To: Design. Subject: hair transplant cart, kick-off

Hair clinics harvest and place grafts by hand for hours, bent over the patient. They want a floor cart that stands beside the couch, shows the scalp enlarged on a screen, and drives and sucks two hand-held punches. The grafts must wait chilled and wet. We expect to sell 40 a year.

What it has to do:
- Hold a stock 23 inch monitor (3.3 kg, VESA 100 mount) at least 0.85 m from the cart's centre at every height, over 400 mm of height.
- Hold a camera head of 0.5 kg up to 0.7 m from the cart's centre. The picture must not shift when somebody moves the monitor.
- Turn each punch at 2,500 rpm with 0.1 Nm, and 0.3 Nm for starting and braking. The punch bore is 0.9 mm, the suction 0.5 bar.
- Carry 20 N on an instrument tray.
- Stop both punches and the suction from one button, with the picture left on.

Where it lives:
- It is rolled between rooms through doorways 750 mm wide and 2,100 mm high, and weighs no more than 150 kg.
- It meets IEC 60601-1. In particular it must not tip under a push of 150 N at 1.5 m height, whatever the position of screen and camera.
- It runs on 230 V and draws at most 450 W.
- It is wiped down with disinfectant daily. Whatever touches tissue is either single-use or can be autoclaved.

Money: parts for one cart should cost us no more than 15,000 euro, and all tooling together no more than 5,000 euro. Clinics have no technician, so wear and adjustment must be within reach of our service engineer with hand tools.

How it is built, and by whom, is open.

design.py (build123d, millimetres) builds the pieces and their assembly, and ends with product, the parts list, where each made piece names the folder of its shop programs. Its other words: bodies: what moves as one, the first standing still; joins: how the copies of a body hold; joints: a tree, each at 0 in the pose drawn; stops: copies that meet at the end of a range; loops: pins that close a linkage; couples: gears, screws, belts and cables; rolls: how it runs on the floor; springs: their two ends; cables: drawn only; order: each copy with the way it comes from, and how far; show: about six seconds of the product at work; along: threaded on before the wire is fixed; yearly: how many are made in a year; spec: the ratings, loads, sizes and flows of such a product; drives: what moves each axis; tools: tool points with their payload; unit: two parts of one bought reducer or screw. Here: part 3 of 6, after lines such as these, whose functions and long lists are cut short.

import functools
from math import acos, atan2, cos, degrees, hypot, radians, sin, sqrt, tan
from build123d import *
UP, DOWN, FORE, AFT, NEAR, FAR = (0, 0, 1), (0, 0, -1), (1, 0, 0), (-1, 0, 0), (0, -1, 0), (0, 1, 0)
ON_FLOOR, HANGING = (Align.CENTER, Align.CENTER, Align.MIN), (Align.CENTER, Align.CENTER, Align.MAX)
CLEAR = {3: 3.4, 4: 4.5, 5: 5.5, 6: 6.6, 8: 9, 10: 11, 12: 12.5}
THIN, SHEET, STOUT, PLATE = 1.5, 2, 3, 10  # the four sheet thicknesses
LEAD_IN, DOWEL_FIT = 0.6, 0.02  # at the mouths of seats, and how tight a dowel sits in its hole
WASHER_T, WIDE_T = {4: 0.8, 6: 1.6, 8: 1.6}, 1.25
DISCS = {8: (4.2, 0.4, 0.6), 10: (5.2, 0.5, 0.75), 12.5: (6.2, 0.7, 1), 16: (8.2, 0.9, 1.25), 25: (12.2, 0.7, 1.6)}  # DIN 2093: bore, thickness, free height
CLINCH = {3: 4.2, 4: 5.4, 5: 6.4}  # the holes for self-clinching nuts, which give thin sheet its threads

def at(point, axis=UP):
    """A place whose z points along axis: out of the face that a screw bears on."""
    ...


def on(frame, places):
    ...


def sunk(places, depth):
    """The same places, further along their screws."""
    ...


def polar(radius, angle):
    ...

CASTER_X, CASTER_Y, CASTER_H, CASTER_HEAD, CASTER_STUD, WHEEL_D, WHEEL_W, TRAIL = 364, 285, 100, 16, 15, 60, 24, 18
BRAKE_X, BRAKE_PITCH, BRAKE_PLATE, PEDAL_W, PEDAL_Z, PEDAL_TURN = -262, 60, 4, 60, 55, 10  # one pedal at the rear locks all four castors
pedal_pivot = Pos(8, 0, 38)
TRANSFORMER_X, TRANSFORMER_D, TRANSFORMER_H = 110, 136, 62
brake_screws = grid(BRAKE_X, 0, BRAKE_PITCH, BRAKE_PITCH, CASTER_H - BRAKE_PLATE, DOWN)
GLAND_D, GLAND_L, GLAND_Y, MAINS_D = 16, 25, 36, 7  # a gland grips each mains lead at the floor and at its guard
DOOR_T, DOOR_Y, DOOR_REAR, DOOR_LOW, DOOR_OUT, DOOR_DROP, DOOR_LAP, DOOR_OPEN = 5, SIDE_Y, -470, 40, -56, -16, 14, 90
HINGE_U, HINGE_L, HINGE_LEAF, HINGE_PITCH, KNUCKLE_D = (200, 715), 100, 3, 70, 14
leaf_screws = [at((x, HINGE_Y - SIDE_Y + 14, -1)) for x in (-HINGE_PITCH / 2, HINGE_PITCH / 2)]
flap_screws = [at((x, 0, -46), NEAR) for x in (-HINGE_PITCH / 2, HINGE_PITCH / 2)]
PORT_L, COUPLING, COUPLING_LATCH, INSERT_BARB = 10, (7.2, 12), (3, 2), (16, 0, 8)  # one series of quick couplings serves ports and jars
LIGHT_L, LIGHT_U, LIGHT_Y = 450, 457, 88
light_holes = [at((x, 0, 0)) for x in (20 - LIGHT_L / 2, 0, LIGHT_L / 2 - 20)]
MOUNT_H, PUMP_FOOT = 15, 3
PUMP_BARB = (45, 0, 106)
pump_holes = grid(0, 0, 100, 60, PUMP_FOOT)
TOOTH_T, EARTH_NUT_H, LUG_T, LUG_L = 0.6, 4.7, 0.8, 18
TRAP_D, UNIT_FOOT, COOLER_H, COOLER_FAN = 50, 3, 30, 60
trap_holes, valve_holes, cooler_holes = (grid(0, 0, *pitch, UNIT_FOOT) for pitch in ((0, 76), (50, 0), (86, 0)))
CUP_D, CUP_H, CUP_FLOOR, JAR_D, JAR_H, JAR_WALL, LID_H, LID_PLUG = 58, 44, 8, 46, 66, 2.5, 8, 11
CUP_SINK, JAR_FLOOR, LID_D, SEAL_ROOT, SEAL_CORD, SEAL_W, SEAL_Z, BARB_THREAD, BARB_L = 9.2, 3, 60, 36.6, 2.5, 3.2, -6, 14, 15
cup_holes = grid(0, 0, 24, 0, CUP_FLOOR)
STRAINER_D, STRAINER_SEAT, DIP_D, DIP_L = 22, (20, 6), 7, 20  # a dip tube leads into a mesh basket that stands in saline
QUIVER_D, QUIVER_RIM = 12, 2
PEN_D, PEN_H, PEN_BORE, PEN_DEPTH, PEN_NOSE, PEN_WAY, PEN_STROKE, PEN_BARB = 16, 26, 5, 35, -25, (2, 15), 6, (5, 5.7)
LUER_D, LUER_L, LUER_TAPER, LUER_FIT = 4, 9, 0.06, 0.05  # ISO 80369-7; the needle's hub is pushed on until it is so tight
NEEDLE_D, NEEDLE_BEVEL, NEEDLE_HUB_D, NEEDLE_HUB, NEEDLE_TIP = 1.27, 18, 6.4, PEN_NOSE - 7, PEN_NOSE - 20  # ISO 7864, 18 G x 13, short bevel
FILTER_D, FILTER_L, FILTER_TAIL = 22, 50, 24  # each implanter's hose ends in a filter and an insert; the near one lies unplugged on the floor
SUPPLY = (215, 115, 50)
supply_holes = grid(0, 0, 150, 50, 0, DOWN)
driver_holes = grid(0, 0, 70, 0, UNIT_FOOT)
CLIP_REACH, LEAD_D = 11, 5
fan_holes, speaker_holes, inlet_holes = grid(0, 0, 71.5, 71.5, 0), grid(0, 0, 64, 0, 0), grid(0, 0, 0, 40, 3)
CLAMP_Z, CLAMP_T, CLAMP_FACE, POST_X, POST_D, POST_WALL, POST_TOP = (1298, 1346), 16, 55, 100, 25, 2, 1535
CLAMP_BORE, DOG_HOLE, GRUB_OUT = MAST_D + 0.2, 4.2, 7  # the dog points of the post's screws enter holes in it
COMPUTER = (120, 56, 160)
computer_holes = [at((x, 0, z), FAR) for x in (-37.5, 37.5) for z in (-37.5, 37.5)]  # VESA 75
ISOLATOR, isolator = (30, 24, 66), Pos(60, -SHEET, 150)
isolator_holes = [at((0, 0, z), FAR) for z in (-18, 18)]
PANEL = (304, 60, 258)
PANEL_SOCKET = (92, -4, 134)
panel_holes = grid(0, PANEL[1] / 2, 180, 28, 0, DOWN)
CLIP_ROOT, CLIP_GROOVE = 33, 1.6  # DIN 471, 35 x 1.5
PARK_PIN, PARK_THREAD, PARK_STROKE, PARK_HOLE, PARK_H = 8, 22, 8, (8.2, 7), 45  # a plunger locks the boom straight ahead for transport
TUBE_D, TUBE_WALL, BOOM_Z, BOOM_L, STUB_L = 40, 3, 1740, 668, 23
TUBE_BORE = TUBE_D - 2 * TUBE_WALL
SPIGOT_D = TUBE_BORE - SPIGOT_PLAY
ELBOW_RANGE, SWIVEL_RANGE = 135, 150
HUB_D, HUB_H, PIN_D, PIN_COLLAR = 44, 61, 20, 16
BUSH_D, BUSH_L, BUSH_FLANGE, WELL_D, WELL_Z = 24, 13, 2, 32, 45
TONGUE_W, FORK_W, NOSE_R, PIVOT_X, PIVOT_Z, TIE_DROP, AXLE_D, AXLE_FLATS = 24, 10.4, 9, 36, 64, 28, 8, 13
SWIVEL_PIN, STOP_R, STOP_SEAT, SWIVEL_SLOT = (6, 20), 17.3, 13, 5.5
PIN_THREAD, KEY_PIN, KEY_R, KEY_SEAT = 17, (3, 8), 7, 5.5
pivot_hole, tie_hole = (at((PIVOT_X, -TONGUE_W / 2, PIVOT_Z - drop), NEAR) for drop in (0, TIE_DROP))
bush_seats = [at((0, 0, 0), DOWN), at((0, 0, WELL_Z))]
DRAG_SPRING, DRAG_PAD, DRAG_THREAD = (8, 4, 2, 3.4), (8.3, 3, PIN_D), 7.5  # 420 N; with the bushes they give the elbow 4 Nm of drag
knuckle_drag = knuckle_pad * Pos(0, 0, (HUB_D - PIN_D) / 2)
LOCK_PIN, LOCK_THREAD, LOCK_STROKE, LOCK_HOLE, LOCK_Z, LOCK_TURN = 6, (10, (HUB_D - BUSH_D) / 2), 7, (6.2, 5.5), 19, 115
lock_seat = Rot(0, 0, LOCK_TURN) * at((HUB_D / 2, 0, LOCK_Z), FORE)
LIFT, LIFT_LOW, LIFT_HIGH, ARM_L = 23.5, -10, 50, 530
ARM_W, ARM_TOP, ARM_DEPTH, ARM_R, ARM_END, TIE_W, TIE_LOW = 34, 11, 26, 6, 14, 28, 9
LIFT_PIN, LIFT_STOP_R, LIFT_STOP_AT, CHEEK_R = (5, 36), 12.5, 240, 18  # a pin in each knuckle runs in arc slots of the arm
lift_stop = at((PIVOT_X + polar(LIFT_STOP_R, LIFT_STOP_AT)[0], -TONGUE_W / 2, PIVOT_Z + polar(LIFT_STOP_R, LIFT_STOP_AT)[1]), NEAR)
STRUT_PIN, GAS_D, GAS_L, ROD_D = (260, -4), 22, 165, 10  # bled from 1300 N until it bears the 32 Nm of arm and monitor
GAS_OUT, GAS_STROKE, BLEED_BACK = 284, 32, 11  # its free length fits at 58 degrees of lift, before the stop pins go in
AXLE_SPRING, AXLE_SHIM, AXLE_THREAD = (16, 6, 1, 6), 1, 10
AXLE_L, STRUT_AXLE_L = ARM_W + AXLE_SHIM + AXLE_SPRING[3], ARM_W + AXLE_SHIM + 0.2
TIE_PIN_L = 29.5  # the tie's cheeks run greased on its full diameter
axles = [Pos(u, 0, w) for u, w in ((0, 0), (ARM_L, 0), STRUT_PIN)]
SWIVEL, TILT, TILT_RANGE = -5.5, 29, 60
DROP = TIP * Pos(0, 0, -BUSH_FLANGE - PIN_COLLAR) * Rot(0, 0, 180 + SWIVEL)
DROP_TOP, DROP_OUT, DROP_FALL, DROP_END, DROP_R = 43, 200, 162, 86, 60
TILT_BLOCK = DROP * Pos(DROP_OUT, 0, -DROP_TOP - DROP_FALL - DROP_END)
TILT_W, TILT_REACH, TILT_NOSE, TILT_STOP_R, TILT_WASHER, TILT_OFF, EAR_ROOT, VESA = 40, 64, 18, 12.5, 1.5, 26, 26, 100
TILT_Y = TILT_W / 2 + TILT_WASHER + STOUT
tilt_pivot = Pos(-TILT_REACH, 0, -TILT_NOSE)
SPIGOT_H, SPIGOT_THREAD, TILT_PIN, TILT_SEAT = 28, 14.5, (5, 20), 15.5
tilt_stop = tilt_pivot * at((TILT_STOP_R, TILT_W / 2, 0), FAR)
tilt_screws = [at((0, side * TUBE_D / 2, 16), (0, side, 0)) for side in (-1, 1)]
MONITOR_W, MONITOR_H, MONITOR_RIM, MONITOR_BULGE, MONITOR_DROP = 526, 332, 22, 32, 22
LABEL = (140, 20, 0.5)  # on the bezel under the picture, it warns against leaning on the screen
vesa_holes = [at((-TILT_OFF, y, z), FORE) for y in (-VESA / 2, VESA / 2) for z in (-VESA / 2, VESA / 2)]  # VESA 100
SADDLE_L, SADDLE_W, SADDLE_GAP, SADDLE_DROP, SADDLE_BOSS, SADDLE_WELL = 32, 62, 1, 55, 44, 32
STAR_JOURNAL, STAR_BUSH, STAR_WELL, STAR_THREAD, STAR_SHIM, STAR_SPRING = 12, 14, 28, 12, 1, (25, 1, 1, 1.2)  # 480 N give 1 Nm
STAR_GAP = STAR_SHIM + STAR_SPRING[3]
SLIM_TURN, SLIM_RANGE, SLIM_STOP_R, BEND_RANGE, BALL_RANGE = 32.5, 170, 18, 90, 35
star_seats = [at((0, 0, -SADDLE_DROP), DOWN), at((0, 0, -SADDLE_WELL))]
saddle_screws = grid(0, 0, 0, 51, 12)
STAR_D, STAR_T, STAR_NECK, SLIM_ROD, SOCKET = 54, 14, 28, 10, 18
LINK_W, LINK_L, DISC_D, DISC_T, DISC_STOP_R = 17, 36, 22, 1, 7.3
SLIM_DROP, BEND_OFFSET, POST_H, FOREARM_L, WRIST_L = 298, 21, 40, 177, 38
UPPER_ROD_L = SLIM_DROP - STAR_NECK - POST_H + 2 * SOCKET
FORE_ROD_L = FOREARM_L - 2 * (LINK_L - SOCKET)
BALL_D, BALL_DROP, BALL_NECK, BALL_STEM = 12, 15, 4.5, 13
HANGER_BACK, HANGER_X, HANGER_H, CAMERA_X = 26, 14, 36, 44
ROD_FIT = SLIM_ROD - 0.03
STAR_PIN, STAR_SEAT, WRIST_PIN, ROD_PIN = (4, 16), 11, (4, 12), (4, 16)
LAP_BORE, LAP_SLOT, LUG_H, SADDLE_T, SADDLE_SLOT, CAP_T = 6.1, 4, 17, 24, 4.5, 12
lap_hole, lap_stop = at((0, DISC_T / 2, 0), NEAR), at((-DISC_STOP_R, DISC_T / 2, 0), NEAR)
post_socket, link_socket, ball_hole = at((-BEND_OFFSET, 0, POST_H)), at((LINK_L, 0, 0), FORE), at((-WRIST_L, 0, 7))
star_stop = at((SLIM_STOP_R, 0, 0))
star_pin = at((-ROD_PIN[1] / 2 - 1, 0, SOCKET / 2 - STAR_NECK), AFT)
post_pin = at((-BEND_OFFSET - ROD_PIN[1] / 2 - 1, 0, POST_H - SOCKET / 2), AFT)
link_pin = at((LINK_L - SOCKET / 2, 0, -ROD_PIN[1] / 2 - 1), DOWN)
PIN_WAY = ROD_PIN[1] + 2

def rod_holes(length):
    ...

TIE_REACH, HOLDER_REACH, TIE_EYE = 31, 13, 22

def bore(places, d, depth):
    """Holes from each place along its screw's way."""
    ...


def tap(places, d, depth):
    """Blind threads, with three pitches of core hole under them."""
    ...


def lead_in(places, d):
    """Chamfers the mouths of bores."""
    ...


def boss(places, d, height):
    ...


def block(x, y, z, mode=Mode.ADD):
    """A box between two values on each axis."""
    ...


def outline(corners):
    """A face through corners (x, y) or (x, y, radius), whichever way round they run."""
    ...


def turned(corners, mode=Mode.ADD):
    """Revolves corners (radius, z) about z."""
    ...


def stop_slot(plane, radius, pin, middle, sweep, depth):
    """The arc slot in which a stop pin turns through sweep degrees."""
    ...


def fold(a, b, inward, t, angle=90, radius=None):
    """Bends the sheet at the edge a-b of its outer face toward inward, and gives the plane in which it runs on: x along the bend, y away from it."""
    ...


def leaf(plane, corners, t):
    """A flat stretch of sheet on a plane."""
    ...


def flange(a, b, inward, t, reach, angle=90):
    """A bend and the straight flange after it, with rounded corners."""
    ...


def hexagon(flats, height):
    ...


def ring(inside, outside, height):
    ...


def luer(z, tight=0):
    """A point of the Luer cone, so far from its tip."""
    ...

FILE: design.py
def make_knuckle():
    low, top, end = PIVOT_Z - TIE_DROP - NOSE_R, PIVOT_Z + NOSE_R, PIVOT_X + NOSE_R
    with BuildPart() as knuckle:
        with BuildSketch() as plan:
            Circle(HUB_D / 2)
            Rectangle(end, TONGUE_W, align=(Align.MIN, Align.CENTER))
            fillet(plan.vertices().filter_by(lambda v: 0 < v.X < HUB_D / 2 and abs(v.Y) > 1), 6.5)
        extrude(amount=top)
        with BuildSketch(Plane.XZ):
            add(outline([(-HUB_D, 0), (end, 0), (end, PIVOT_Z), (PIVOT_X - NOSE_R, PIVOT_Z), (PIVOT_X - NOSE_R, HUB_H), (-HUB_D, HUB_H)]))
            with Locations((PIVOT_X, PIVOT_Z)):
                Circle(NOSE_R)
        extrude(amount=HUB_D, both=True, mode=Mode.INTERSECT)
        with BuildSketch():
            Rectangle(2 * end, HUB_D, align=(Align.MIN, Align.CENTER))
            Circle(HUB_D / 2, mode=Mode.SUBTRACT)
        extrude(amount=low, mode=Mode.SUBTRACT)
        fillet(knuckle.edges().filter_by(Axis.Y).filter_by_position(Axis.X, end - 0.1, end + 0.1).sort_by(Axis.Z)[0], NOSE_R)
        with BuildSketch(), Locations((PIVOT_X + 12, 0)):
            SlotOverall(50, FORK_W)
        extrude(amount=top, mode=Mode.SUBTRACT)
        bore([at((0, 0, HUB_H))], BUSH_D, HUB_H)
        bore([at((0, 0, HUB_H))], WELL_D, HUB_H - WELL_Z)
        lead_in(bush_seats, BUSH_D)
        lead_in([at((0, 0, HUB_H))], WELL_D)
        stop_slot(Plane.XY, STOP_R, SWIVEL_PIN[0], 180, 2 * SWIVEL_RANGE, SWIVEL_SLOT)
        bore([pivot_hole], AXLE_D + 2, TONGUE_W)
        bore([tie_hole], AXLE_D - DOWEL_FIT, TONGUE_W)
        bore([lift_stop], LIFT_PIN[0] - DOWEL_FIT, TONGUE_W)
        bore([knuckle_drag], 10, DRAG_THREAD)
        bore([knuckle_drag], DRAG_PAD[0] + 0.2, (HUB_D - PIN_D) / 2)
        bore([lock_seat], LOCK_THREAD[0], HUB_D / 2)
    return knuckle.part


def make_pin_keeper():
    with BuildPart() as keeper:
        add(ring(8.2, 28, STOUT))
        bore([at((KEY_R, 0, STOUT))], KEY_PIN[0] + 0.2, STOUT)
    return keeper.part


def make_knuckle_cap():  # a barb on its thin skirt holds it, and a blade under its rim lifts it
    r, barb, neck = HUB_D / 2, WELL_D / 2 + 0.03, WELL_D / 2 - 0.5
    with BuildPart() as cap:
        turned([(0, 0), (neck - 1, 0), (neck - 1, -5), (neck, -5), (barb, -3.5), (barb, -2), (neck, -2), (neck, 0), (r - 3, 0), (r - 3, 1), (r, 1), (r, 3.5, 2),
                (0, 3.5)])
    return cap.part

def make_lift_arm():
    t, y, top = SHEET, ARM_W / 2 - SHEET - ARM_R, ARM_TOP - SHEET - ARM_R
    with BuildPart() as arm:
        block((ARM_END, ARM_L - ARM_END), (-y, y), (ARM_TOP - t, ARM_TOP))
        for side in (-1, 1):
            fold(*[(ARM_END, side * y, ARM_TOP), (ARM_L - ARM_END, side * y, ARM_TOP)][::-side], DOWN, t, 90, ARM_R)
            with BuildSketch(Plane.XZ.offset(side * (ARM_W - t) / 2)):
                with Locations((0, 0), (ARM_L, 0)):
                    Circle(CHEEK_R)
                split(bisect_by=Plane.XZ.offset(-top), keep=Keep.TOP)
                add(outline([(0, top), (ARM_L, top), (ARM_L + 7, -16), (ARM_L - 18, -ARM_DEPTH, 20), (18, -ARM_DEPTH, 20), (-7, -16)]))
                with Locations((0, 0), (ARM_L, 0)):
                    Circle(10)
            extrude(amount=t / 2, both=True)
        bore([axle * at((0, -ARM_W / 2, 0), NEAR) for axle in axles], AXLE_D, ARM_W)
        bore([at((STRUT_PIN[0] - BLEED_BACK, 0, ARM_TOP))], 8, t)  # a key reaches the gas spring's bleed screw
        for u, pin in ((0, LIFT_STOP_AT), (ARM_L, 180 - LIFT_STOP_AT)):
            stop_slot(Plane.XZ.offset(-ARM_W / 2).shift_origin((u, ARM_W / 2, 0)), LIFT_STOP_R, LIFT_PIN[0], pin - (LIFT_LOW + LIFT_HIGH) / 2,
                LIFT_HIGH - LIFT_LOW, ARM_W)
    return arm.part


def make_tie():  # its edges reach up into the lift arm's channel
    t, y, low = THIN, TIE_W / 2 - 2 * THIN, 2 * THIN - TIE_LOW
    with BuildPart() as tie:
        block((ARM_END, ARM_L - ARM_END), (-y, y), (-TIE_LOW, t - TIE_LOW))
        for side in (-1, 1):
            fold(*[(ARM_END, side * y, -TIE_LOW), (ARM_L - ARM_END, side * y, -TIE_LOW)][::side], UP, t)
            with BuildSketch(Plane.XZ.offset(side * (TIE_W - t) / 2)):
                add(outline([(0, low), (ARM_L, low), (ARM_L, 3), (0, 3)]))
                with Locations((0, 0), (ARM_L, 0)):
                    Circle(7)
            extrude(amount=t / 2, both=True)
        bore([axle * at((0, -TIE_W / 2, 0), NEAR) for axle in axles[:2]], AXLE_D + 0.03, TIE_W)
    return tie.part


def make_tie_pin(stock=0):  # stock is left for grinding
    r, end = AXLE_D / 2 + stock, AXLE_D / 2 - 0.3
    with BuildPart() as pin:
        turned([(0, 0), (end, 0), (r, r - end), (r, TIE_PIN_L - r + end), (end, TIE_PIN_L), (0, TIE_PIN_L)])
    return pin.part


def headed_axle(length):
    r = AXLE_D / 2 - 0.02
    with BuildPart() as axle:
        turned([(0, -length), (r - 0.4, -length), (r, 0.4 - length), (r, 0), (8, 0), (8, 1.5), (7, 2.5), (0, 2.5)])
        tap([at((0, 0, -length), DOWN)], 5, AXLE_THREAD)
        block((-8, 8), (-AXLE_FLATS / 2, AXLE_FLATS / 2), (-length, 2.5), Mode.INTERSECT)
    return axle.part


def make_axle():  # its length sets the disc springs' fitted height
    return headed_axle(AXLE_L)


def make_strut_axle():  # for the gas spring's eye
    return headed_axle(STRUT_AXLE_L)


def make_axle_washer():
    return ring(5.3, 16, SHEET)


def make_friction_washer():
    return ring(AXLE_D + 0.3, 16, SHEET)


def make_spring_spacer():
    return ring(AXLE_D + 0.1, 12, (ARM_W - 2 * SHEET - ROD_D) / 2 - 0.2)


def make_drop_tube():
    with BuildPart() as tube:
        with BuildLine(Plane.XZ):
            FilletPolyline((0, 0), (0, -DROP_TOP), (DROP_OUT, -DROP_TOP - DROP_FALL), (DROP_OUT, -DROP_TOP - DROP_FALL - DROP_END), radius=DROP_R)
        with BuildSketch():
            Circle(TUBE_D / 2)
            Circle(TUBE_BORE / 2, mode=Mode.SUBTRACT)
        sweep()
        bore(on(DROP.inverse() * TILT_BLOCK, tilt_screws), CLEAR[6], TUBE_WALL + 1)
    return tube.part


def make_tilt_block():
    with BuildPart() as lug:
        with BuildSketch(Plane.XZ):
            with Locations((-TILT_REACH, -TILT_NOSE)):
                Circle(TILT_NOSE)
            add(outline([(-TILT_REACH, 0), (TUBE_D / 2, 0), (TUBE_D / 2, -18, 8), (-TILT_REACH + 3, -2 * TILT_NOSE + 0.3)]))
        extrude(amount=TILT_W / 2, both=True)
        boss([at((0, 0, SPIGOT_H))], SPIGOT_D, SPIGOT_H)
        chamfer(lug.edges().sort_by(Axis.Z)[-1], LEAD_IN)
        bore([tilt_pivot * at((0, -TILT_W / 2, 0), NEAR)], 8.1, TILT_W)
        bore([tilt_stop], TILT_PIN[0] - DOWEL_FIT, TILT_SEAT)
        tap(sunk(tilt_screws, TUBE_WALL), 6, SPIGOT_THREAD)
    return lug.part


def make_tilt_washer():
    return ring(8.3, 19, TILT_WASHER)


def make_monitor_plate():
    t, y, ear, edge = STOUT, TILT_Y - 2 * STOUT, EAR_ROOT, VESA / 2 + 10
    back = Plane.YZ.offset(-TILT_OFF)
    half = [(y, ear + 6, 2), (edge, ear + 6, 6), (edge, edge, 8), (-edge, edge, 8), (-edge, ear + 6, 6), (-y, ear + 6, 2)]
    with BuildPart() as plate:
        leaf(back, half + [(-a, -b, r) for a, b, r in half], t)
        for side in (-1, 1):
            fold(*[(-TILT_OFF, side * y, ear), (-TILT_OFF, side * y, -ear)][::side], FORE, t)
            with BuildSketch(Plane.XZ.offset(side * (TILT_Y - t / 2))):
                root, lean = 2 * t - TILT_OFF, degrees(atan2(ear, 2 * t - TILT_OFF) - acos(TILT_NOSE / hypot(ear, TILT_OFF - 2 * t)))
                add(outline([(root, -ear), polar(TILT_NOSE, -lean), polar(TILT_NOSE, lean), (root, ear)]))
                Circle(TILT_NOSE)
            extrude(amount=t / 2, both=True)
        bore([at((0, -TILT_Y, 0), NEAR)], 8.2, 2 * TILT_Y)
        stop_slot(Plane.XZ.offset(-TILT_Y), TILT_STOP_R, TILT_PIN[0], -TILT_RANGE / 2, TILT_RANGE, t)
        bore(sunk(vesa_holes, -t), CLEAR[4], t)
    return plate.part


# ---------------------------------------------------------------- camera arm
def make_saddle():
    with BuildPart() as saddle:
        with BuildSketch(Plane.XY.offset(-SADDLE_GAP)):
            RectangleRounded(SADDLE_L, SADDLE_W, 5)
        extrude(amount=-SADDLE_T)
        boss([at((0, 0, -SADDLE_GAP - SADDLE_T))], SADDLE_BOSS, SADDLE_DROP - SADDLE_GAP - SADDLE_T)
        bore([at((SADDLE_L, 0, 0), FORE)], TUBE_D, 2 * SADDLE_L)
        bore([at((0, 0, 0))], STAR_WELL, SADDLE_WELL)
        bore([at((0, 0, 0))], STAR_BUSH, SADDLE_DROP)
        lead_in(star_seats, STAR_BUSH)
        stop_slot(Plane.XY.offset(-SADDLE_DROP), SLIM_STOP_R, STAR_PIN[0], SLIM_TURN, 2 * SLIM_RANGE, SADDLE_SLOT)
        tap(sunk(saddle_screws, CAP_T + SADDLE_GAP), 5, 10)
    return saddle.part


def make_saddle_cap():
    with BuildPart() as cap:
        with BuildSketch(Plane.YZ) as side:
            Circle(TUBE_D / 2 + 5)
            Rectangle(SADDLE_W, 2 * CAP_T)
            fillet(side.vertices().filter_by(lambda v: v.Y > 1 and abs(v.X) < TUBE_D / 2 + 5), 6.5)
            Circle(TUBE_D / 2, mode=Mode.SUBTRACT)
        extrude(amount=SADDLE_L / 2, both=True)
        split(bisect_by=Plane.XY.offset(SADDLE_GAP))
        bore(saddle_screws, CLEAR[5], CAP_T)
        bore(sunk(saddle_screws, -14), 10, 14)
    return cap.part


def make_star_hub():
    r, journal = STAR_JOURNAL / 2 - 0.02, SADDLE_DROP - SADDLE_WELL + 2 + STAR_GAP
    with BuildPart() as hub:
        turned([(0, -STAR_NECK), (8.5, -STAR_NECK), (9, 0.5 - STAR_NECK), (9, -STAR_T), (STAR_D / 2, -STAR_T), (STAR_D / 2, 0), (r, 0), (r, journal - 0.4),
                (r - 0.4, journal), (0, journal)])
        with BuildSketch(), PolarLocations(STAR_D / 2 + 5, 6, 30):  # finger grips
            Circle(10)
        extrude(amount=-STAR_T, mode=Mode.SUBTRACT)
        bore([at((0, 0, -STAR_NECK), DOWN)], SLIM_ROD, SOCKET)
        lead_in([at((0, 0, -STAR_NECK), DOWN)], SLIM_ROD)
        tap([at((0, 0, journal))], 6, STAR_THREAD)
        bore([star_stop], STAR_PIN[0] - DOWEL_FIT, STAR_SEAT)
        bore([star_pin], ROD_PIN[0], PIN_WAY)
    return hub.part


def make_star_keeper():
    return ring(CLEAR[6], STAR_WELL - 2, SHEET)


def rod(length):
    with BuildPart() as bar:
        Cylinder(ROD_FIT / 2, length, align=ON_FLOOR)
        bore(rod_holes(length), ROD_PIN[0], SLIM_ROD)
    return bar.part


def make_upper_rod():
    return rod(UPPER_ROD_L)


def make_fore_rod():
    return rod(FORE_ROD_L)


def lap_joint(side, clear_to):
    """Halves a joint's disc: the half on that side of the friction disc goes, as far as x = clear_to."""
    block((-clear_to, clear_to), (-side * DISC_T / 2, side * LINK_W), (-2 * DISC_D, 2 * DISC_D), Mode.SUBTRACT)


def make_bend_post():  # the link meets its two lugs at the ends of the bend
    back, front, lug = -BEND_OFFSET - LINK_W / 2, LINK_W / 2 - BEND_OFFSET, -LINK_W / 2
    with BuildPart() as post:
        with BuildSketch(Plane.XZ) as side:
            add(outline([(back, -LUG_H, 8), (lug, -LUG_H), (lug, LUG_H), (front, LUG_H, 3.2), (front, POST_H), (back, POST_H)]))
            Circle(DISC_D / 2)
            fillet(side.vertices().filter_by(lambda v: abs(v.X - lug) < 0.01 and abs(v.Y) < DISC_D / 2), 3.2)
        extrude(amount=LINK_W / 2, both=True)
        lap_joint(-1, BEND_OFFSET - LINK_W / 2)
        bore([lap_hole], LAP_BORE, LINK_W / 2)
        bore([post_socket], SLIM_ROD, SOCKET)
        lead_in([post_socket], SLIM_ROD)
        bore([post_pin], ROD_PIN[0], PIN_WAY)
    return post.part


def make_link_end():
    with BuildPart() as link:
        with BuildSketch(Plane.XZ) as side:
            Circle(DISC_D / 2)
            Rectangle(LINK_L, LINK_W, align=(Align.MIN, Align.CENTER))
            fillet(side.vertices().filter_by(lambda v: 0 < v.X < DISC_D / 2 and abs(v.Y) > 1), 6)
        extrude(amount=LINK_W / 2, both=True)
        lap_joint(1, 13)
        bore([at((0, -LINK_W / 2, 0), NEAR)], LAP_BORE, LINK_W / 2)
        stop_slot(Plane.XZ.offset(DISC_T / 2), DISC_STOP_R, WRIST_PIN[0], 180, 2 * BEND_RANGE, LAP_SLOT)
        bore([link_socket], SLIM_ROD, SOCKET)
        lead_in([link_socket], SLIM_ROD)
        bore([link_pin], ROD_PIN[0], PIN_WAY)
    return link.part


def make_wrist():
    with BuildPart() as wrist:
        with BuildSketch(Plane.XZ) as side:
            Circle(DISC_D / 2)
            add(outline([(0, -1), (-WRIST_L - 9, -1), (-WRIST_L - 9, 7, 3), (0, 7)]))
            fillet(side.vertices().filter_by(lambda v: -DISC_D / 2 < v.X < 0), 3.5)
        extrude(amount=LINK_W / 2, both=True)
        lap_joint(-1, 15)
        bore([lap_hole], LAP_BORE, LINK_W / 2)
        bore([lap_stop], WRIST_PIN[0] - DOWEL_FIT, LINK_W / 2)
        bore([ball_hole], CLEAR[5], 8)
    return wrist.part


def make_bend_disc():
    return ring(6.3, DISC_D, DISC_T)


def make_wrist_disc():
    with BuildPart() as disc:
        add(make_bend_disc())
        bore([at((-DISC_STOP_R, 0, DISC_T))], WRIST_PIN[0] + 0.3, DISC_T)
    return disc.part


def make_camera_hanger():
    t, y = STOUT, 10
    with BuildPart() as hanger:
        top = Plane(origin=(0, 0, 0), x_dir=FORE, z_dir=DOWN)
        leaf(top, [(-HANGER_BACK, -y, 5), (HANGER_X - 2 * t, -y), (HANGER_X - 2 * t, y), (-HANGER_BACK, y, 5)], t)
        stem = fold((HANGER_X - 2 * t, -y, 0), (HANGER_X - 2 * t, y, 0), DOWN, t)
        drop = HANGER_H - 4 * t
        leaf(stem, [(0, 0), (2 * y, 0), (2 * y, drop), (0, drop)], t)
        flange(stem.from_local_coords((0, drop)), stem.from_local_coords((2 * y, drop)), stem.z_dir, t, CAMERA_X - HANGER_X + 10, -90)
        bore([at((0, 0, 0))], CLEAR[4], t)
        bore([at((CAMERA_X, 0, t - HANGER_H))], 6.6, t)
    return hanger.part


# ---------------------------------------------------------------- standard parts
@functools.cache
def make_screw(standard, d, length):
    head, height, key = {"ISO4762": (1.5 * d + 1, d, 0.8 * d), "ISO7380": (1.9 * min(d, 5) + max(d - 5, 0) * 1.4, 0.55 * d, 0.6 * d),
        "TAPPING": (1.9 * d, 0.8 * d, 0.5 * d), "ISO10642": (2.24 * d, 0, 0.6 * d), "ISO4026": (d, 0, 0.5 * d)}[standard]
    r, tip = d / 2, 0.12 * d
    top = {"ISO4762": [(r, 0), (head / 2, 0), (head / 2, 0.9 * height), (head / 2 - 0.1 * d, height)], "ISO10642": [(r, r - head / 2), (head / 2, 0)],
        "ISO4026": [(r, 0)]}
    dome_ = [(r, 0), (head / 2, 0), (head / 2, 0.15 * height), (0.4 * head, 0.65 * height), (0.22 * head, height)]
    with BuildPart() as screw:
        turned([(0, -length), (r - tip, -length), (r, tip - length), *top.get(standard, dome_), (0, height)])
        with BuildSketch(Plane.XY.offset(height)):
            RegularPolygon(key / 2, 6, major_radius=False)
        extrude(amount=-0.4 * d, mode=Mode.SUBTRACT)
    return screw.part


def cap_screw(d, length):
    return make_screw("ISO4762", d, length)


def button_screw(d, length):
    return make_screw("ISO7380", d, length)


def set_screw(d, length):
    return make_screw("ISO4026", d, length)


@functools.cache
def make_nut(d, locking=False):
    flats, height, collar = {4: (7, 3.2, 1.8), 5: (8, 4.7, 1.5), 6: (10, 5.2, 2), 8: (13, 6.8, 2.4), 10: (16, 8.4, 3), 12: (18, 10.8, 3.6)}[d]
    with BuildPart() as nut:
        with BuildSketch():
            RegularPolygon(flats / 2, 6, major_radius=False)
        extrude(amount=height)
        if locking:
            Cylinder(0.45 * flats, height + collar, align=ON_FLOOR)
        Hole(d / 2)
    return nut.part


@functools.cache
def make_dowel(d, length):
    with BuildPart() as dowel:
        Cylinder(d / 2, length, align=ON_FLOOR)
        chamfer(dowel.edges().filter_by(GeomType.CIRCLE), 0.1 * d)
    return dowel.part


@functools.cache
def make_bush(inside, outside, length, rim, rim_t):
    """Flanged: the flange stands on z = 0, and the sleeve hangs under it."""
    with BuildPart() as bush:
        turned([(inside / 2, -length), (outside / 2, -length), (outside / 2, 0), (rim / 2, 0), (rim / 2, rim_t), (inside / 2, rim_t)])
    return bush.part


@functools.cache
def make_washer(d):
    return ring(*{4: (4.3, 9), 6: (6.4, 12), 8: (8.4, 16)}[d], WASHER_T[d])


def make_disc_springs(d, packs, nested, fitted):
    inner, outer, thick, high = DISCS[d][0] / 2, d / 2, nested * DISCS[d][1], fitted / packs
    cone = [(inner, 0), (inner + 0.4, 0), (outer, high - thick), (outer, high), (outer - 0.4, high), (inner, thick)]
    with BuildPart() as stack:
        for n in range(packs):
            turned([(r, n * high + (high - z if n % 2 else z)) for r, z in cone])
    return stack.part


def make_circlip():  # DIN 471
    with BuildPart() as clip:
        with BuildSketch():
            Circle(20.4)
            with GridLocations(0, 7, 1, 2), Locations((-19.3, 0)):
                Circle(2.8)
            Circle(CLIP_ROOT / 2, mode=Mode.SUBTRACT)
            Rectangle(30, 2, align=(Align.MAX, Align.CENTER), mode=Mode.SUBTRACT)
            with GridLocations(0, 7, 1, 2), Locations((-19.3, 0)):
                Circle(1.25, mode=Mode.SUBTRACT)
        extrude(amount=-1.5)
    return clip.part


def make_grommet(hole, t):
    r = hole / 2
    with BuildPart() as grommet:
        turned([(r - 3, 2), (r + 3, 2), (r + 3, 0), (r, 0), (r, -t), (r + 1.2, -t), (r - 0.5, -t - 3), (r - 3, -t - 3)])
    return grommet.part


def make_tube_plug():
    r = POST_D / 2 - POST_WALL + 0.04
    with BuildPart() as plug:
        turned([(0, 4), (POST_D / 2, 4, 3), (POST_D / 2, 0), (r, 0), (r, -9), (r - 1, -11), (r - 2, -11), (r - 2, 1.5), (0, 1.5)])
    return plug.part


def make_insert():
    with BuildPart() as insert:
        turned([(2.5, 0), (3, 0), (3, -8), (2.5, -8)])
    return insert.part


def make_o_ring():
    with BuildPart() as seal:
        Torus((SEAL_ROOT + SEAL_CORD) / 2, SEAL_CORD / 2)
    return seal.part


@functools.cache
def make_clinch_nut(d):
    body, height = {3: (6.3, 1.5), 4: (7.9, 2), 5: (8.7, 2)}[d]
    with BuildPart() as nut:
        turned([(d / 2, -0.9), (CLINCH[d] / 2, -0.9), (CLINCH[d] / 2, 0), (body / 2, 0), (body / 2, height), (d / 2, height)])
    return nut.part


def make_dog_screw():  # ISO 4028
    with BuildPart() as screw:
        add(set_screw(6, GRUB_OUT))
        boss([at((0, 0, -GRUB_OUT))], 4, 3)
    return screw.part


def make_earth_lug():
    with BuildPart() as lug:
        add(ring(5.3, 10, LUG_T))
        block((4, 11), (-2, 2), (0, LUG_T))
        boss([at((LUG_L, 0, 2.2), FORE)], 4.4, LUG_L - 10)
    return lug.part


def make_lead_clip(d):
    with BuildPart() as clip:
        block((-5, 5), (-5, CLIP_REACH), (0, SHEET))
        boss([at((5, CLIP_REACH, d / 2 + 1), FORE)], d + 2, 10)
        bore([at((5, CLIP_REACH, d / 2 + 1), FORE)], d, 10)
        bore([at((0, 0, SHEET))], CLEAR[4], SHEET)
    return clip.part


def make_gland():
    r, lead = GLAND_D / 2, MAINS_D / 2
    with BuildPart() as gland:
        hexagon(19, 3.5)
        turned([(0, -8), (r, -8), (r, 0), (7.6, 0), (7.6, 5.5), (10.6, 5.5), (10.6, GLAND_L - 5.5), (7.6, GLAND_L), (0, GLAND_L)])
        turned([(0, -8), (5, -8), (5, GLAND_L - 8), (lead, GLAND_L - 6), (lead, GLAND_L), (0, GLAND_L)], Mode.SUBTRACT)
    return gland.part


def make_gland_nut():
    with BuildPart() as nut:
        hexagon(22, 5)
        Hole(GLAND_D / 2)
    return nut.part


def make_stud(d, length):
    """Self-clinching: z = 0 is its flush head."""
    with BuildPart() as stud:
        Cylinder(d / 2, length, align=ON_FLOOR)
        chamfer(stud.edges().sort_by(Axis.Z)[-1], 0.12 * d)
    return stud.part


# ---------------------------------------------------------------- bought units: cases and mounting faces
def make_caster_stem():
    low = CASTER_H - CASTER_HEAD
    with BuildPart() as stem:
        turned([(0, low - 10), (8, low - 10), (8, low - 6), (5, low - 6), (5, low), (6, low), (6, CASTER_H + CASTER_STUD), (0, CASTER_H + CASTER_STUD)])
        with BuildSketch(Plane.XY.offset(low)):  # the head holds the lock, and takes its cable
            RegularPolygon(20.5, 6, major_radius=False)
        extrude(amount=CASTER_HEAD)
    return stem.part


def make_caster_fork():
    top, y = CASTER_H - CASTER_HEAD, WHEEL_W / 2 + 0.3
    with BuildPart() as fork:
        extrude(Plane.XZ * outline([(20, top), (-26, top), (-TRAIL - 12, WHEEL_D / 2 - 12, 10), (-TRAIL + 14, WHEEL_D / 2 - 12, 10), (20, top - 16)]),
            amount=y + 3, both=True)
        block((-50, 30), (-y, y), (0, top - 5.9), Mode.SUBTRACT)
        bore([at((0, 0, top))], 10.1, 6)
        boss([at((-TRAIL, -y - 1, WHEEL_D / 2), NEAR)], 8, 2 * y + 2)
    return fork.part


def make_caster_wheel():
    with BuildPart() as wheel:
        Cylinder(WHEEL_D / 2, WHEEL_W, rotation=(90, 0, 0))
        fillet(wheel.edges().filter_by(GeomType.CIRCLE), 5)
        bore([at((0, -WHEEL_W / 2, 0), NEAR)], 8.1, WHEEL_W)
    return wheel.part


def make_brake_case():
    top = CASTER_H - BRAKE_PLATE
    with BuildPart() as case:
        with BuildSketch(Plane.XY.offset(top)):
            RectangleRounded(BRAKE_PITCH + 20, BRAKE_PITCH + 20, 8)
        extrude(amount=BRAKE_PLATE)
        block((-20, 20), (-18, 18), (24, top))
        with Locations(pedal_pivot, pedal_pivot * Rot(0, -PEDAL_TURN, 0)):
            Box(40, 16.4, 8, align=(Align.MAX, Align.CENTER, Align.CENTER), mode=Mode.SUBTRACT)
        bore([pedal_pivot * at((0, 8.2, 0), FAR)], 17, 16.4)
        boss([pedal_pivot * at((0, 9, 0), FAR)], 8, 18)
        bore(on(Pos(-BRAKE_X, 0, 0), brake_screws), CLEAR[8], BRAKE_PLATE)
    return case.part


def make_brake_pedal():
    with BuildPart() as pedal:
        block((-114, 0), (-8, 8), (-4, 4))
        block((-134, -89), (-PEDAL_W / 2 + 5, PEDAL_W / 2 - 5), (0, 6))
        boss([at((0, 8, 0), FAR)], 16, 16)
        bore([at((0, 8, 0), FAR)], 8.1, 16)
    return pedal.part


def make_transformer():
    with BuildPart() as core:
        turned([(4.5, 0), (TRANSFORMER_D / 2, 0, 10), (TRANSFORMER_D / 2, TRANSFORMER_H, 14), (4.5, TRANSFORMER_H)])
    return core.part


def footed(length, width, holes):
    """The foot plate of a bought unit."""
    with BuildSketch() as foot:
        RectangleRounded(length, width, 4)
    extrude(foot.sketch, amount=UNIT_FOOT)
    bore(holes, CLEAR[4], UNIT_FOOT)


def make_pump():
    with BuildPart() as pump:
        footed(120, 76, pump_holes)
        block((-30, 55), (-21, 21), (PUMP_FOOT, 30))
        boss([at((20, 0, 34), FORE)], 46, 76)
        block((8, 58), (-23, 23), (10, 84))
        boss([at((33, 0, 92))], 46, 8)
        boss([at(PUMP_BARB)], 6, 14)
        boss([at((21, 0, 122))], 14, 30)  # silencer
    return pump.part


def make_rubber_mount():
    with BuildPart() as mount:
        turned([(0, -6), (2, -6), (2, 0), (7.5, 0), (7.5, MOUNT_H), (2, MOUNT_H), (2, MOUNT_H + 10), (0, MOUNT_H + 10)])
    return mount.part


def make_trap():
    with BuildPart() as trap:
        footed(60, 90, trap_holes)
        turned([(0, -90), (TRAP_D / 2, -90, 10), (TRAP_D / 2, 0), (27, 0), (27, 30), (10, 34), (10, 42), (16, 42), (16, 58, 3), (0, 58)])
        boss([at((40, 0, 20), FORE)], 6, 80)
        boss([at((30, 0, 50), FORE)], 6, 30)
        boss([at((0, 0, 68))], 3.3, 10)  # gauge port
    return trap.part


def make_pinch_valve():
    with BuildPart() as valve:
        footed(62, 34, valve_holes)
        turned([(0, 0), (16, 0), (16, 46, 2), (10, 46), (10, 66, 2), (0, 66)])
        bore([at((12, 0, 56), FORE)], 7.4, 24)
    return valve.part


def make_cooler():
    with BuildPart() as cooler:
        footed(100, 70, cooler_holes)
        for y in range(-33, 34, 6):
            block((-35, 35), (y - 1, y + 1), (UNIT_FOOT, 16))
        block((-35, 35), (-34, 34), (16, 20))
        block((-COOLER_FAN / 2, COOLER_FAN / 2), (-COOLER_FAN / 2, COOLER_FAN / 2), (-15, 0))  # fan
        bore([at((0, 0, UNIT_FOOT))], COOLER_FAN - 4, 15 + UNIT_FOOT)
        block((-26, 26), (-26, 26), (20, COOLER_H))
        bore(sunk(cup_holes, CUP_FLOOR - COOLER_H), 4, 8)
    return cooler.part


def make_barb(d, thread):
    with BuildPart() as barb:
        turned([(1.5, -thread), (d / 2, -thread), (d / 2, 0), (5, 0), (5, 4), (2.2, 4), (2.2, 10), (2.8, 10), (2, BARB_L), (1.5, BARB_L)])
    return barb.part


def coupling_socket(mouth, r):
    """Takes an insert; the plate of its sprung thumb latch stands in the insert's groove."""
    down, thick = COUPLING_LATCH
    bore([at((0, 0, mouth))], *COUPLING)
    block((-r - 2, 0.5 - COUPLING[0] / 2), (-2, 2), (mouth - down - thick / 2, mouth - down + thick / 2))
    block((-r - 3, -r - 1.5), (-3, 3), (mouth - down - 2, mouth - down + 2))


def make_jar_coupling():
    with BuildPart() as coupling:
        turned([(1.5, -BARB_THREAD), (3, -BARB_THREAD), (3, 0), (6.5, 0), (6.5, BARB_L), (1.5, BARB_L)])
        coupling_socket(BARB_L, 6.5)
    return coupling.part


def make_coupling_insert():  # z = 0 is the socket's mouth, and the band near the tip is its O-ring
    (down, thick), seal, tip = COUPLING_LATCH, COUPLING[0] / 2, 0.2 - COUPLING[1]
    r, low, high, elbow = seal - 0.05, -down - thick / 2 - 0.1, -down + thick / 2 + 0.1, INSERT_BARB[2]
    with BuildPart() as insert:
        turned([(0, tip), (r - 0.8, tip), (r, tip + 2), (seal, tip + 2.5), (seal, tip + 4), (r, tip + 4.5), (r, low), (r - 0.6, low), (r - 0.6, high), (r, high),
                (r, 0), (5, 0), (5, elbow + 4, 2), (0, elbow + 4)])
        boss([at(INSERT_BARB, FORE)], 5, INSERT_BARB[0])
        bore([at((0, 0, tip), DOWN)], 3, elbow + 2 - tip)
        bore([at(INSERT_BARB, FORE)], 2.8, INSERT_BARB[0])
    return insert.part


def make_line_filter():
    r, barb = FILTER_D / 2, 10
    with BuildPart() as case:
        turned([(1.5, 0), (2.5, 0), (2.5, barb), (r, barb, 2), (r, FILTER_L - barb, 2), (2.5, FILTER_L - barb), (2.5, FILTER_L), (1.5, FILTER_L),
                (1.5, FILTER_L - barb - 1), (r - 1, FILTER_L - barb - 1, 1), (r - 1, barb + 1, 1), (1.5, barb + 1)])
    return case.part


def make_strainer():
    r, inner, height = STRAINER_D / 2, STRAINER_SEAT[0] / 2 + 0.1, JAR_H - JAR_FLOOR - LID_PLUG - 0.5
    with BuildPart() as basket:
        turned([(0, 0), (r, 0), (r, height), (inner, height), (inner, 1), (0, 1)])
        with BuildSketch(Plane.XY.offset(2)), PolarLocations(r, 12):
            Rectangle(4, 0.5)
        extrude(amount=height - STRAINER_SEAT[1] - 2, mode=Mode.SUBTRACT)
    return basket.part


def make_needle():
    hub, tip, r, grip = NEEDLE_HUB, NEEDLE_TIP, NEEDLE_D / 2, NEEDLE_HUB_D / 2
    with BuildPart() as needle:
        turned([(0.5, tip - 1), (r, tip - 1), (r, hub), (2, hub), (grip, PEN_NOSE), (grip, luer(6)[1]), luer(6, LUER_FIT), luer(-1, LUER_FIT), (0.5, hub + 2)])
        split(bisect_by=Plane(Pos(r, 0, tip) * Rot(0, 90 - NEEDLE_BEVEL, 0)))
    return needle.part


def make_quiver():
    r = QUIVER_D / 2
    with BuildPart() as tube:
        turned([(0, -52), (r, -52, 3), (r, 0), (r + 2, 0), (r + 2, QUIVER_RIM), (r - 1.2, QUIVER_RIM), (r - 1.2, -50), (0, -50)])
    return tube.part


def make_port():
    with BuildPart() as port:
        turned([(1.5, -22), (2.5, -22), (2.5, -12), (5, -12), (5, 0), (8, 0), (8, 4), (5, 5), (5, PORT_L), (1.5, PORT_L)])
        coupling_socket(PORT_L, 5)
    return port.part


def make_pedal():
    with BuildPart() as pedal:
        extrude(Plane.XZ * outline([(-65, 0), (65, 0), (65, 18, 5), (-45, 38, 8), (-65, 38, 5)]), amount=42, both=True)
    return pedal.part


def make_supply():
    with BuildPart() as case:
        Box(*SUPPLY, align=ON_FLOOR)
        block((SUPPLY[0] / 2 - 16, SUPPLY[0] / 2), (-50, 50), (22, SUPPLY[2]), Mode.SUBTRACT)  # terminal strip
        with BuildSketch(Plane.XY.offset(SUPPLY[2])), GridLocations(10, 0, 15, 1):
            SlotOverall(80, 4, rotation=90)
        extrude(amount=-2, mode=Mode.SUBTRACT)
        bore(supply_holes, 4, 8)
    return case.part


def make_driver():
    with BuildPart() as driver:
        footed(82, 44, driver_holes)
        block((-28, 28), (-22, 22), (UNIT_FOOT, 26))
    return driver.part


def make_fan(size, depth, holes):
    with BuildPart() as fan:
        with BuildSketch():
            RectangleRounded(size, size, 4)
            Circle(size / 2 - 2, mode=Mode.SUBTRACT)
            Circle(size / 5)
            with PolarLocations(size / 3, 7):
                Rectangle(size / 3, 5, rotation=20)
        extrude(amount=-depth)
        bore(holes, 4, 10)
    return fan.part


def make_speaker():
    with BuildPart() as speaker:
        with BuildSketch():
            RectangleRounded(74, 54, 8)
        extrude(amount=-6)
        turned([(0, -6), (24, -6), (14, -14), (14, -22), (0, -22)])
        bore(speaker_holes, 3, 6)
    return speaker.part


C14 = [(-21, -8), (3, -8), (3, 3), (-2, 8), (-16, 8), (-21, 3)]


def make_cord_connector():  # IEC 60320 C13
    with BuildPart() as connector:
        extrude(Plane.XY.offset(4) * outline(C14), amount=18, dir=DOWN)
        with BuildSketch(Plane.XY.offset(4)), Locations((-9, 0)):
            RectangleRounded(30, 21, 4)
        extrude(amount=28, taper=6)
        boss([at((-9, 0, 46))], 11, 14)
    return connector.part


def make_inlet():  # IEC 60320 C14
    with BuildPart() as socket:
        with BuildSketch():
            RectangleRounded(54, 50, 4)
        extrude(amount=3)
        with BuildSketch():
            RectangleRounded(47, 27, 2)
        extrude(amount=-48)
        extrude(Plane.XY.offset(3) * outline(C14), amount=17, dir=DOWN, mode=Mode.SUBTRACT)
        block((9, 20), (-8, 8), (3, 6))  # switch
        bore(inlet_holes, CLEAR[3], 3)
    return socket.part


def make_light_strip():
    with BuildPart() as strip:
        Box(LIGHT_L, 16, 9, align=HANGING)
        chamfer(strip.edges().filter_by(Axis.X).group_by(Axis.Z)[0], 2)
        bore(light_holes, 4, 6)
    return strip.part


def make_stop_button():
    with BuildPart() as button:
        turned([(0, -14), (11, -14), (11, 0), (15, 0), (15, 12), (10, 12), (10, 16), (17, 16), (17, 28, 6), (0, 28)])
        block((-7.5, 7.5), (-7.5, 7.5), (-42, -14))
    return button.part


def make_hinge_leaf():
    x = HINGE_L / 2
    with BuildPart() as fixed:
        block((-x, x), (0, 30), (-1 - HINGE_LEAF, -1))
        boss([at((x, 0, 0), FORE)], KNUCKLE_D, HINGE_L)
        bore([at((20.2, 0, 0), FORE)], KNUCKLE_D + 0.6, 40.4)
        boss([at((x, 0, 0), FORE)], 6, HINGE_L)
        bore(leaf_screws, CLEAR[4], HINGE_LEAF)
    return fixed.part


def make_hinge_flap():
    x = HINGE_L / 2
    with BuildPart() as flap:
        block((-x, x), (0, HINGE_LEAF), (-56, -KNUCKLE_D / 2 - 0.5))
        block((-20, 20), (0, HINGE_LEAF), (-9, 0))
        boss([at((20, 0, 0), FORE)], KNUCKLE_D, 40)
        block((-20, 20), (-2, 1), (0, 12))  # meets the leaf when the door is open
        bore([at((x, 0, 0), FORE)], 6.05, HINGE_L)
        bore(flap_screws, CLEAR[4], HINGE_LEAF)
    return flap.part


def make_catch_stud():
    face = DOOR_T + THIN
    with BuildPart() as stud:
        turned([(0, -8), (2.5, -8), (2.5, 0), (6, 0), (6, face), (2.5, face), (2.5, face + 4), (4.5, face + 4), (4.5, face + 6), (0, face + 6)])
    return stud.part


def make_catch_button():
    with BuildPart() as button:
        with BuildSketch(Plane.XY.offset(DOOR_T + THIN)):
            with Locations((0, 3)):
                SlotOverall(30, 13, rotation=90)
            Circle(2.55, mode=Mode.SUBTRACT)
        extrude(amount=4)
        block((-2, 2), (7, 16), (DOOR_T + THIN + 4, DOOR_T + THIN + 11))
    return button.part


def make_knob(d, length, grip):
    with BuildPart() as knob:
        turned([(0, -length), (d / 2, -length), (d / 2, 0), (d, 0), (d, 4), (grip / 2, 5), (grip / 2, 12, 2), (0, 12)])
    return knob.part


def make_receiver():
    with BuildPart() as module:
        Box(10, 44, 50)
    return module.part

def make_computer():
    with BuildPart() as case:
        Box(*COMPUTER, align=(Align.CENTER, Align.MAX, Align.CENTER))
        for x in range(-50, 51, 10):
            block((x - 2.5, x + 2.5), (-COMPUTER[1], 10 - COMPUTER[1]), (-COMPUTER[2] / 2, COMPUTER[2] / 2), Mode.SUBTRACT)
        bore(computer_holes, 4, 9)
    return case.part


def make_isolator():
    w, d, h = ISOLATOR
    with BuildPart() as case:
        Box(w, d, h, align=(Align.CENTER, Align.MAX, Align.CENTER))
        for end in (-1, 1):  # RJ45 sockets
            block((-5.9, 5.9), (-d / 2 - 3.4, -d / 2 + 3.4), (end * h / 2, end * (h / 2 - 12)), Mode.SUBTRACT)
        bore(isolator_holes, 4, 8)
    return case.part


def make_touch_panel():
    w, d, h = PANEL
    with BuildPart() as case:
        Box(w, d, h, align=(Align.CENTER, Align.MIN, Align.MIN))
        fillet(case.edges().filter_by(Axis.Y), 16)
        chamfer(case.faces().sort_by(Axis.Y)[0].edges(), 6)
        with BuildSketch(Plane.XZ), Locations((-41, 118)):
            RectangleRounded(170, 220, 22)
        extrude(amount=42, taper=6)
        with BuildSketch(Plane.XZ.offset(-16)):  # carrying handle
            with Locations((-34, h - 100)):
                Circle(131)
                Circle(116, mode=Mode.SUBTRACT)
            split(bisect_by=Plane.XZ.offset(4 - h), keep=Keep.BOTTOM)
        extrude(amount=-20)
        block((56, 104), (0, 4), (122, 212), Mode.SUBTRACT)  # connector panel
        for x, z, size in ((68, 202, 10), (68, 184, 10), (68, 163, 14), (92, 163, 14), (69, 137, 20), (*PANEL_SOCKET[::2], 9)):
            boss([at((x, -4, z), NEAR)], size, 8)
        with BuildSketch(Plane.XZ), Locations((94, 62)):  # battery lid
            RectangleRounded(84, 96, 6)
        extrude(amount=-1.5, mode=Mode.SUBTRACT)
        block((80, 94), (0, 5), (98, 102), Mode.SUBTRACT)  # its latch
        for x in (-50, -36, -22, 6):
            block((x, x + 5), (0, 3), (h - 24, h - 12), Mode.SUBTRACT)
        bore([at((w / 2 - 26, 0, z), NEAR) for z in (22, h - 22)], 7, 4)
        block((18 - w / 2, w / 2 - 18), (d - 2, d), (30, h - 20), Mode.SUBTRACT)  # screen
        bore(panel_holes, 4, 9)
    return case.part


def make_transmitter():
    with BuildPart() as case:
        Box(32, 18, 56, align=(Align.CENTER, Align.MAX, Align.CENTER))
        fillet(case.edges().filter_by(Axis.Y), 4)
    return case.part


def make_sleeve_knob():
    with BuildPart() as knob:
        turned([(0, -12), (2.5, -12), (2.5, 0), (6, 0), (6, 6), (0, 6)])
        with BuildSketch(Plane.XY.offset(6)):
            Circle(12)
            with PolarLocations(11, 6):
                Circle(5)
        extrude(amount=12)
    return knob.part


def make_park_body():
    with BuildPart() as body:
        with BuildSketch():
            RegularPolygon(9.5, 6, major_radius=False)
        extrude(amount=8)
        boss([at((0, 0, 0))], 16, PARK_THREAD)
        bore([at((0, 0, 8))], PARK_PIN + 0.05, PARK_THREAD + 8)
        bore([at((0, 0, 0))], 11.2, PARK_STROKE + 3)
    return body.part


def make_park_pin():  # drawn back on its rest
    r = PARK_PIN / 2
    with BuildPart() as pin:
        turned([(0, -PARK_THREAD), (r - 0.8, -PARK_THREAD), (r, 0.8 - PARK_THREAD), (r, -3), (5.5, -3), (5.5, 0), (r, 0), (r, PARK_STROKE + 9),
                (9, PARK_STROKE + 9), (9, PARK_STROKE + 20), (15.5, PARK_STROKE + 23), (15.5, PARK_STROKE + 30, 4), (0, PARK_STROKE + 30)])
    return pin.part


def make_lock_body():
    thread, length = LOCK_THREAD
    with BuildPart() as body:
        hexagon(12, 5)
        boss([at((0, 0, 0))], thread, length)
        bore([at((0, 0, 5))], LOCK_PIN + 0.05, length + 5)
        bore([at((0, 0, 2))], 7.7, LOCK_STROKE + 2)
    return body.part


def make_lock_pin():  # drawn back on its rest
    r, tip, knob = LOCK_PIN / 2, -LOCK_THREAD[1], LOCK_STROKE + 5.5
    with BuildPart() as pin:
        turned([(0, tip), (r - 0.6, tip), (r, tip + 0.6), (r, 0), (3.75, 0), (3.75, 2), (r, 2), (r, knob), (6, knob), (6, knob + 4), (9, knob + 6), (9, knob + 10, 2),
                (0, knob + 10)])
    return pin.part


def make_gas_tube():
    with BuildPart() as tube:
        boss([at((-14, 0, 0), FORE)], GAS_D, GAS_L - 14)
        boss([at((0, 0, 0), FORE)], ROD_D - 1, 15)
        boss([at((-BLEED_BACK, 0, 7))], 4, 4)  # bleed screw
        boss([at((0, -ROD_D / 2, 0), NEAR)], 14, ROD_D)
        bore([at((0, -ROD_D / 2, 0), NEAR)], AXLE_D + 0.05, ROD_D)
        bore([at((12 - GAS_L, 0, 0), AFT)], GAS_D - 3, GAS_STROKE + 8)
        bore([at((-GAS_L, 0, 0), AFT)], ROD_D + 0.05, 12)
    return tube.part


def make_gas_rod():
    piston = GAS_OUT - GAS_L + 12
    with BuildPart() as rod:
        boss([at((piston, 0, 0), FORE)], ROD_D, piston - 12)
        boss([at((13, 0, 0), FORE)], ROD_D - 1, 13)
        boss([at((piston, 0, 0), AFT)], GAS_D - 3.05, 8)
        boss([at((0, -ROD_D / 2, 0), NEAR)], 14, ROD_D)
        bore([at((0, -ROD_D / 2, 0), NEAR)], AXLE_D + 0.05, ROD_D)
    return rod.part


def make_monitor():
    back, rim = -TILT_OFF, -TILT_OFF - MONITOR_BULGE
    low = -MONITOR_DROP - MONITOR_H / 2
    with BuildPart() as monitor:
        for x, less in ((rim, (6, 6)), (rim + 20, (70, 56)), (back, (230, 96))):
            with BuildSketch(Plane.YZ.offset(x)), Locations((0, -MONITOR_DROP)):
                RectangleRounded(MONITOR_W - less[0], MONITOR_H - less[1], 10)
        loft(ruled=True)
        with BuildSketch(Plane.YZ.offset(rim)), Locations((0, -MONITOR_DROP)):
            RectangleRounded(MONITOR_W, MONITOR_H, 12)
        extrude(amount=-MONITOR_RIM)
        block((rim - MONITOR_RIM, rim - MONITOR_RIM + 2), (16 - MONITOR_W / 2, MONITOR_W / 2 - 16), (low + 32, low + MONITOR_H - 18), Mode.SUBTRACT)  # screen
        block((back - 24, back), (-150, 150), (-138, -70), Mode.SUBTRACT)  # socket bay
        for y in range(-215, -120, 16):  # keys
            block((rim + 4, rim + 20), (y, y + 8), (low + 6, low + 24), Mode.SUBTRACT)
        for y in (-80, 10, 100):  # speaker and stand openings
            block((rim + 2, rim + 22), (y - 22, y + 22), (low + 4, low + 28), Mode.SUBTRACT)
        bore([at((rim + 20, y, low + 14), FORE) for y in (-35, 55)], 7, 18)  # screw wells
        block((rim + 8, rim + 22), (-180, 180), (low + MONITOR_H - 24, low + MONITOR_H - 20), Mode.SUBTRACT)  # vent
        seam = [(rim + 1, low + MONITOR_H - 6), (rim + 19, low + MONITOR_H - 29), (back - 3, low + MONITOR_H - 46), (back, low + MONITOR_H)]
        for side in (-1, 1):  # seams of the vent's panel
            extrude(Plane.XZ.offset(side * 130) * outline(seam), amount=0.75, both=True, mode=Mode.SUBTRACT)
        block((rim - MONITOR_RIM, rim - 8), (-50, 50), (low - 4, low))  # the bezel's lip
        with BuildSketch(Plane.YZ.offset(rim - 6)), Locations((0, -MONITOR_DROP)):  # seam of bezel and back
            RectangleRounded(MONITOR_W + 2, MONITOR_H + 2, 13)
            RectangleRounded(MONITOR_W - 2, MONITOR_H - 2, 11, mode=Mode.SUBTRACT)
        extrude(amount=1, mode=Mode.SUBTRACT)
        bore(vesa_holes, 4, 10)
    return monitor.part


def make_warning_label():
    with BuildPart() as label:
        with BuildSketch():
            RectangleRounded(*LABEL[:2], 3)
        extrude(amount=LABEL[2])
    return label.part


def make_ball_socket():
    rim = BALL_D / 2 * cos(radians(BALL_RANGE) + atan2(BALL_NECK, sqrt(BALL_D**2 - BALL_NECK**2)))
    with BuildPart() as socket:
        turned([(0, -rim), (7, -rim), (8.5, 0), (8.5, BALL_DROP), (0, BALL_DROP)])
        Sphere(BALL_D / 2 + 0.02, mode=Mode.SUBTRACT)
        bore([at((0, 0, BALL_DROP))], 5, 8)
    return socket.part


def make_ball_stud():
    with BuildPart() as stud:
        Sphere(BALL_D / 2)
        turned([(0, -4), (BALL_NECK / 2, -4), (BALL_NECK / 2, 2 - BALL_STEM), (5, 2 - BALL_STEM), (5, -BALL_STEM), (2, -BALL_STEM), (2, -BALL_STEM - 10),
                (0, -BALL_STEM - 10)])
    return stud.part


def make_camera():
    with BuildPart() as camera:
        for z, size in ((0, (62, 34)), (-11, (88, 46)), (-19, (88, 46)), (-30, (58, 36))):
            with BuildSketch(Plane.XY.offset(z)):
                RectangleRounded(*size, 12)
        loft(ruled=True)
        bore([at((0, 0, -30), DOWN)], 18, 3)  # lens
        bore([at((*polar(14, turn), -30), DOWN) for turn in range(0, 360, 45)], 4, 1)  # light
        bore([at((0, 0, 0))], 6.35, 8)  # 1/4-20
    return camera.part


def make_rod_clip():
    with BuildPart() as clip:
        with BuildSketch():
            Circle(9)
            with Locations((-9, 0)):
                Circle(5)
            Circle(SLIM_ROD / 2, mode=Mode.SUBTRACT)
            with Locations((-9, 0)):
                Circle(2.4, mode=Mode.SUBTRACT)
        extrude(amount=8, both=True)
    return clip.part


def make_cable_tie():
    with BuildPart() as tie:
        with BuildSketch():
            Circle(TUBE_D / 2)
            with Locations((TIE_REACH, 0)):
                Circle(TIE_EYE / 2)
            room = make_hull()
            offset(amount=1.3)
            add(room, mode=Mode.SUBTRACT)
            with Locations((TIE_REACH + TIE_EYE / 2 + 3.5, 0)):
                Rectangle(5, 6)
        extrude(amount=2.4, both=True)
    return tie.part
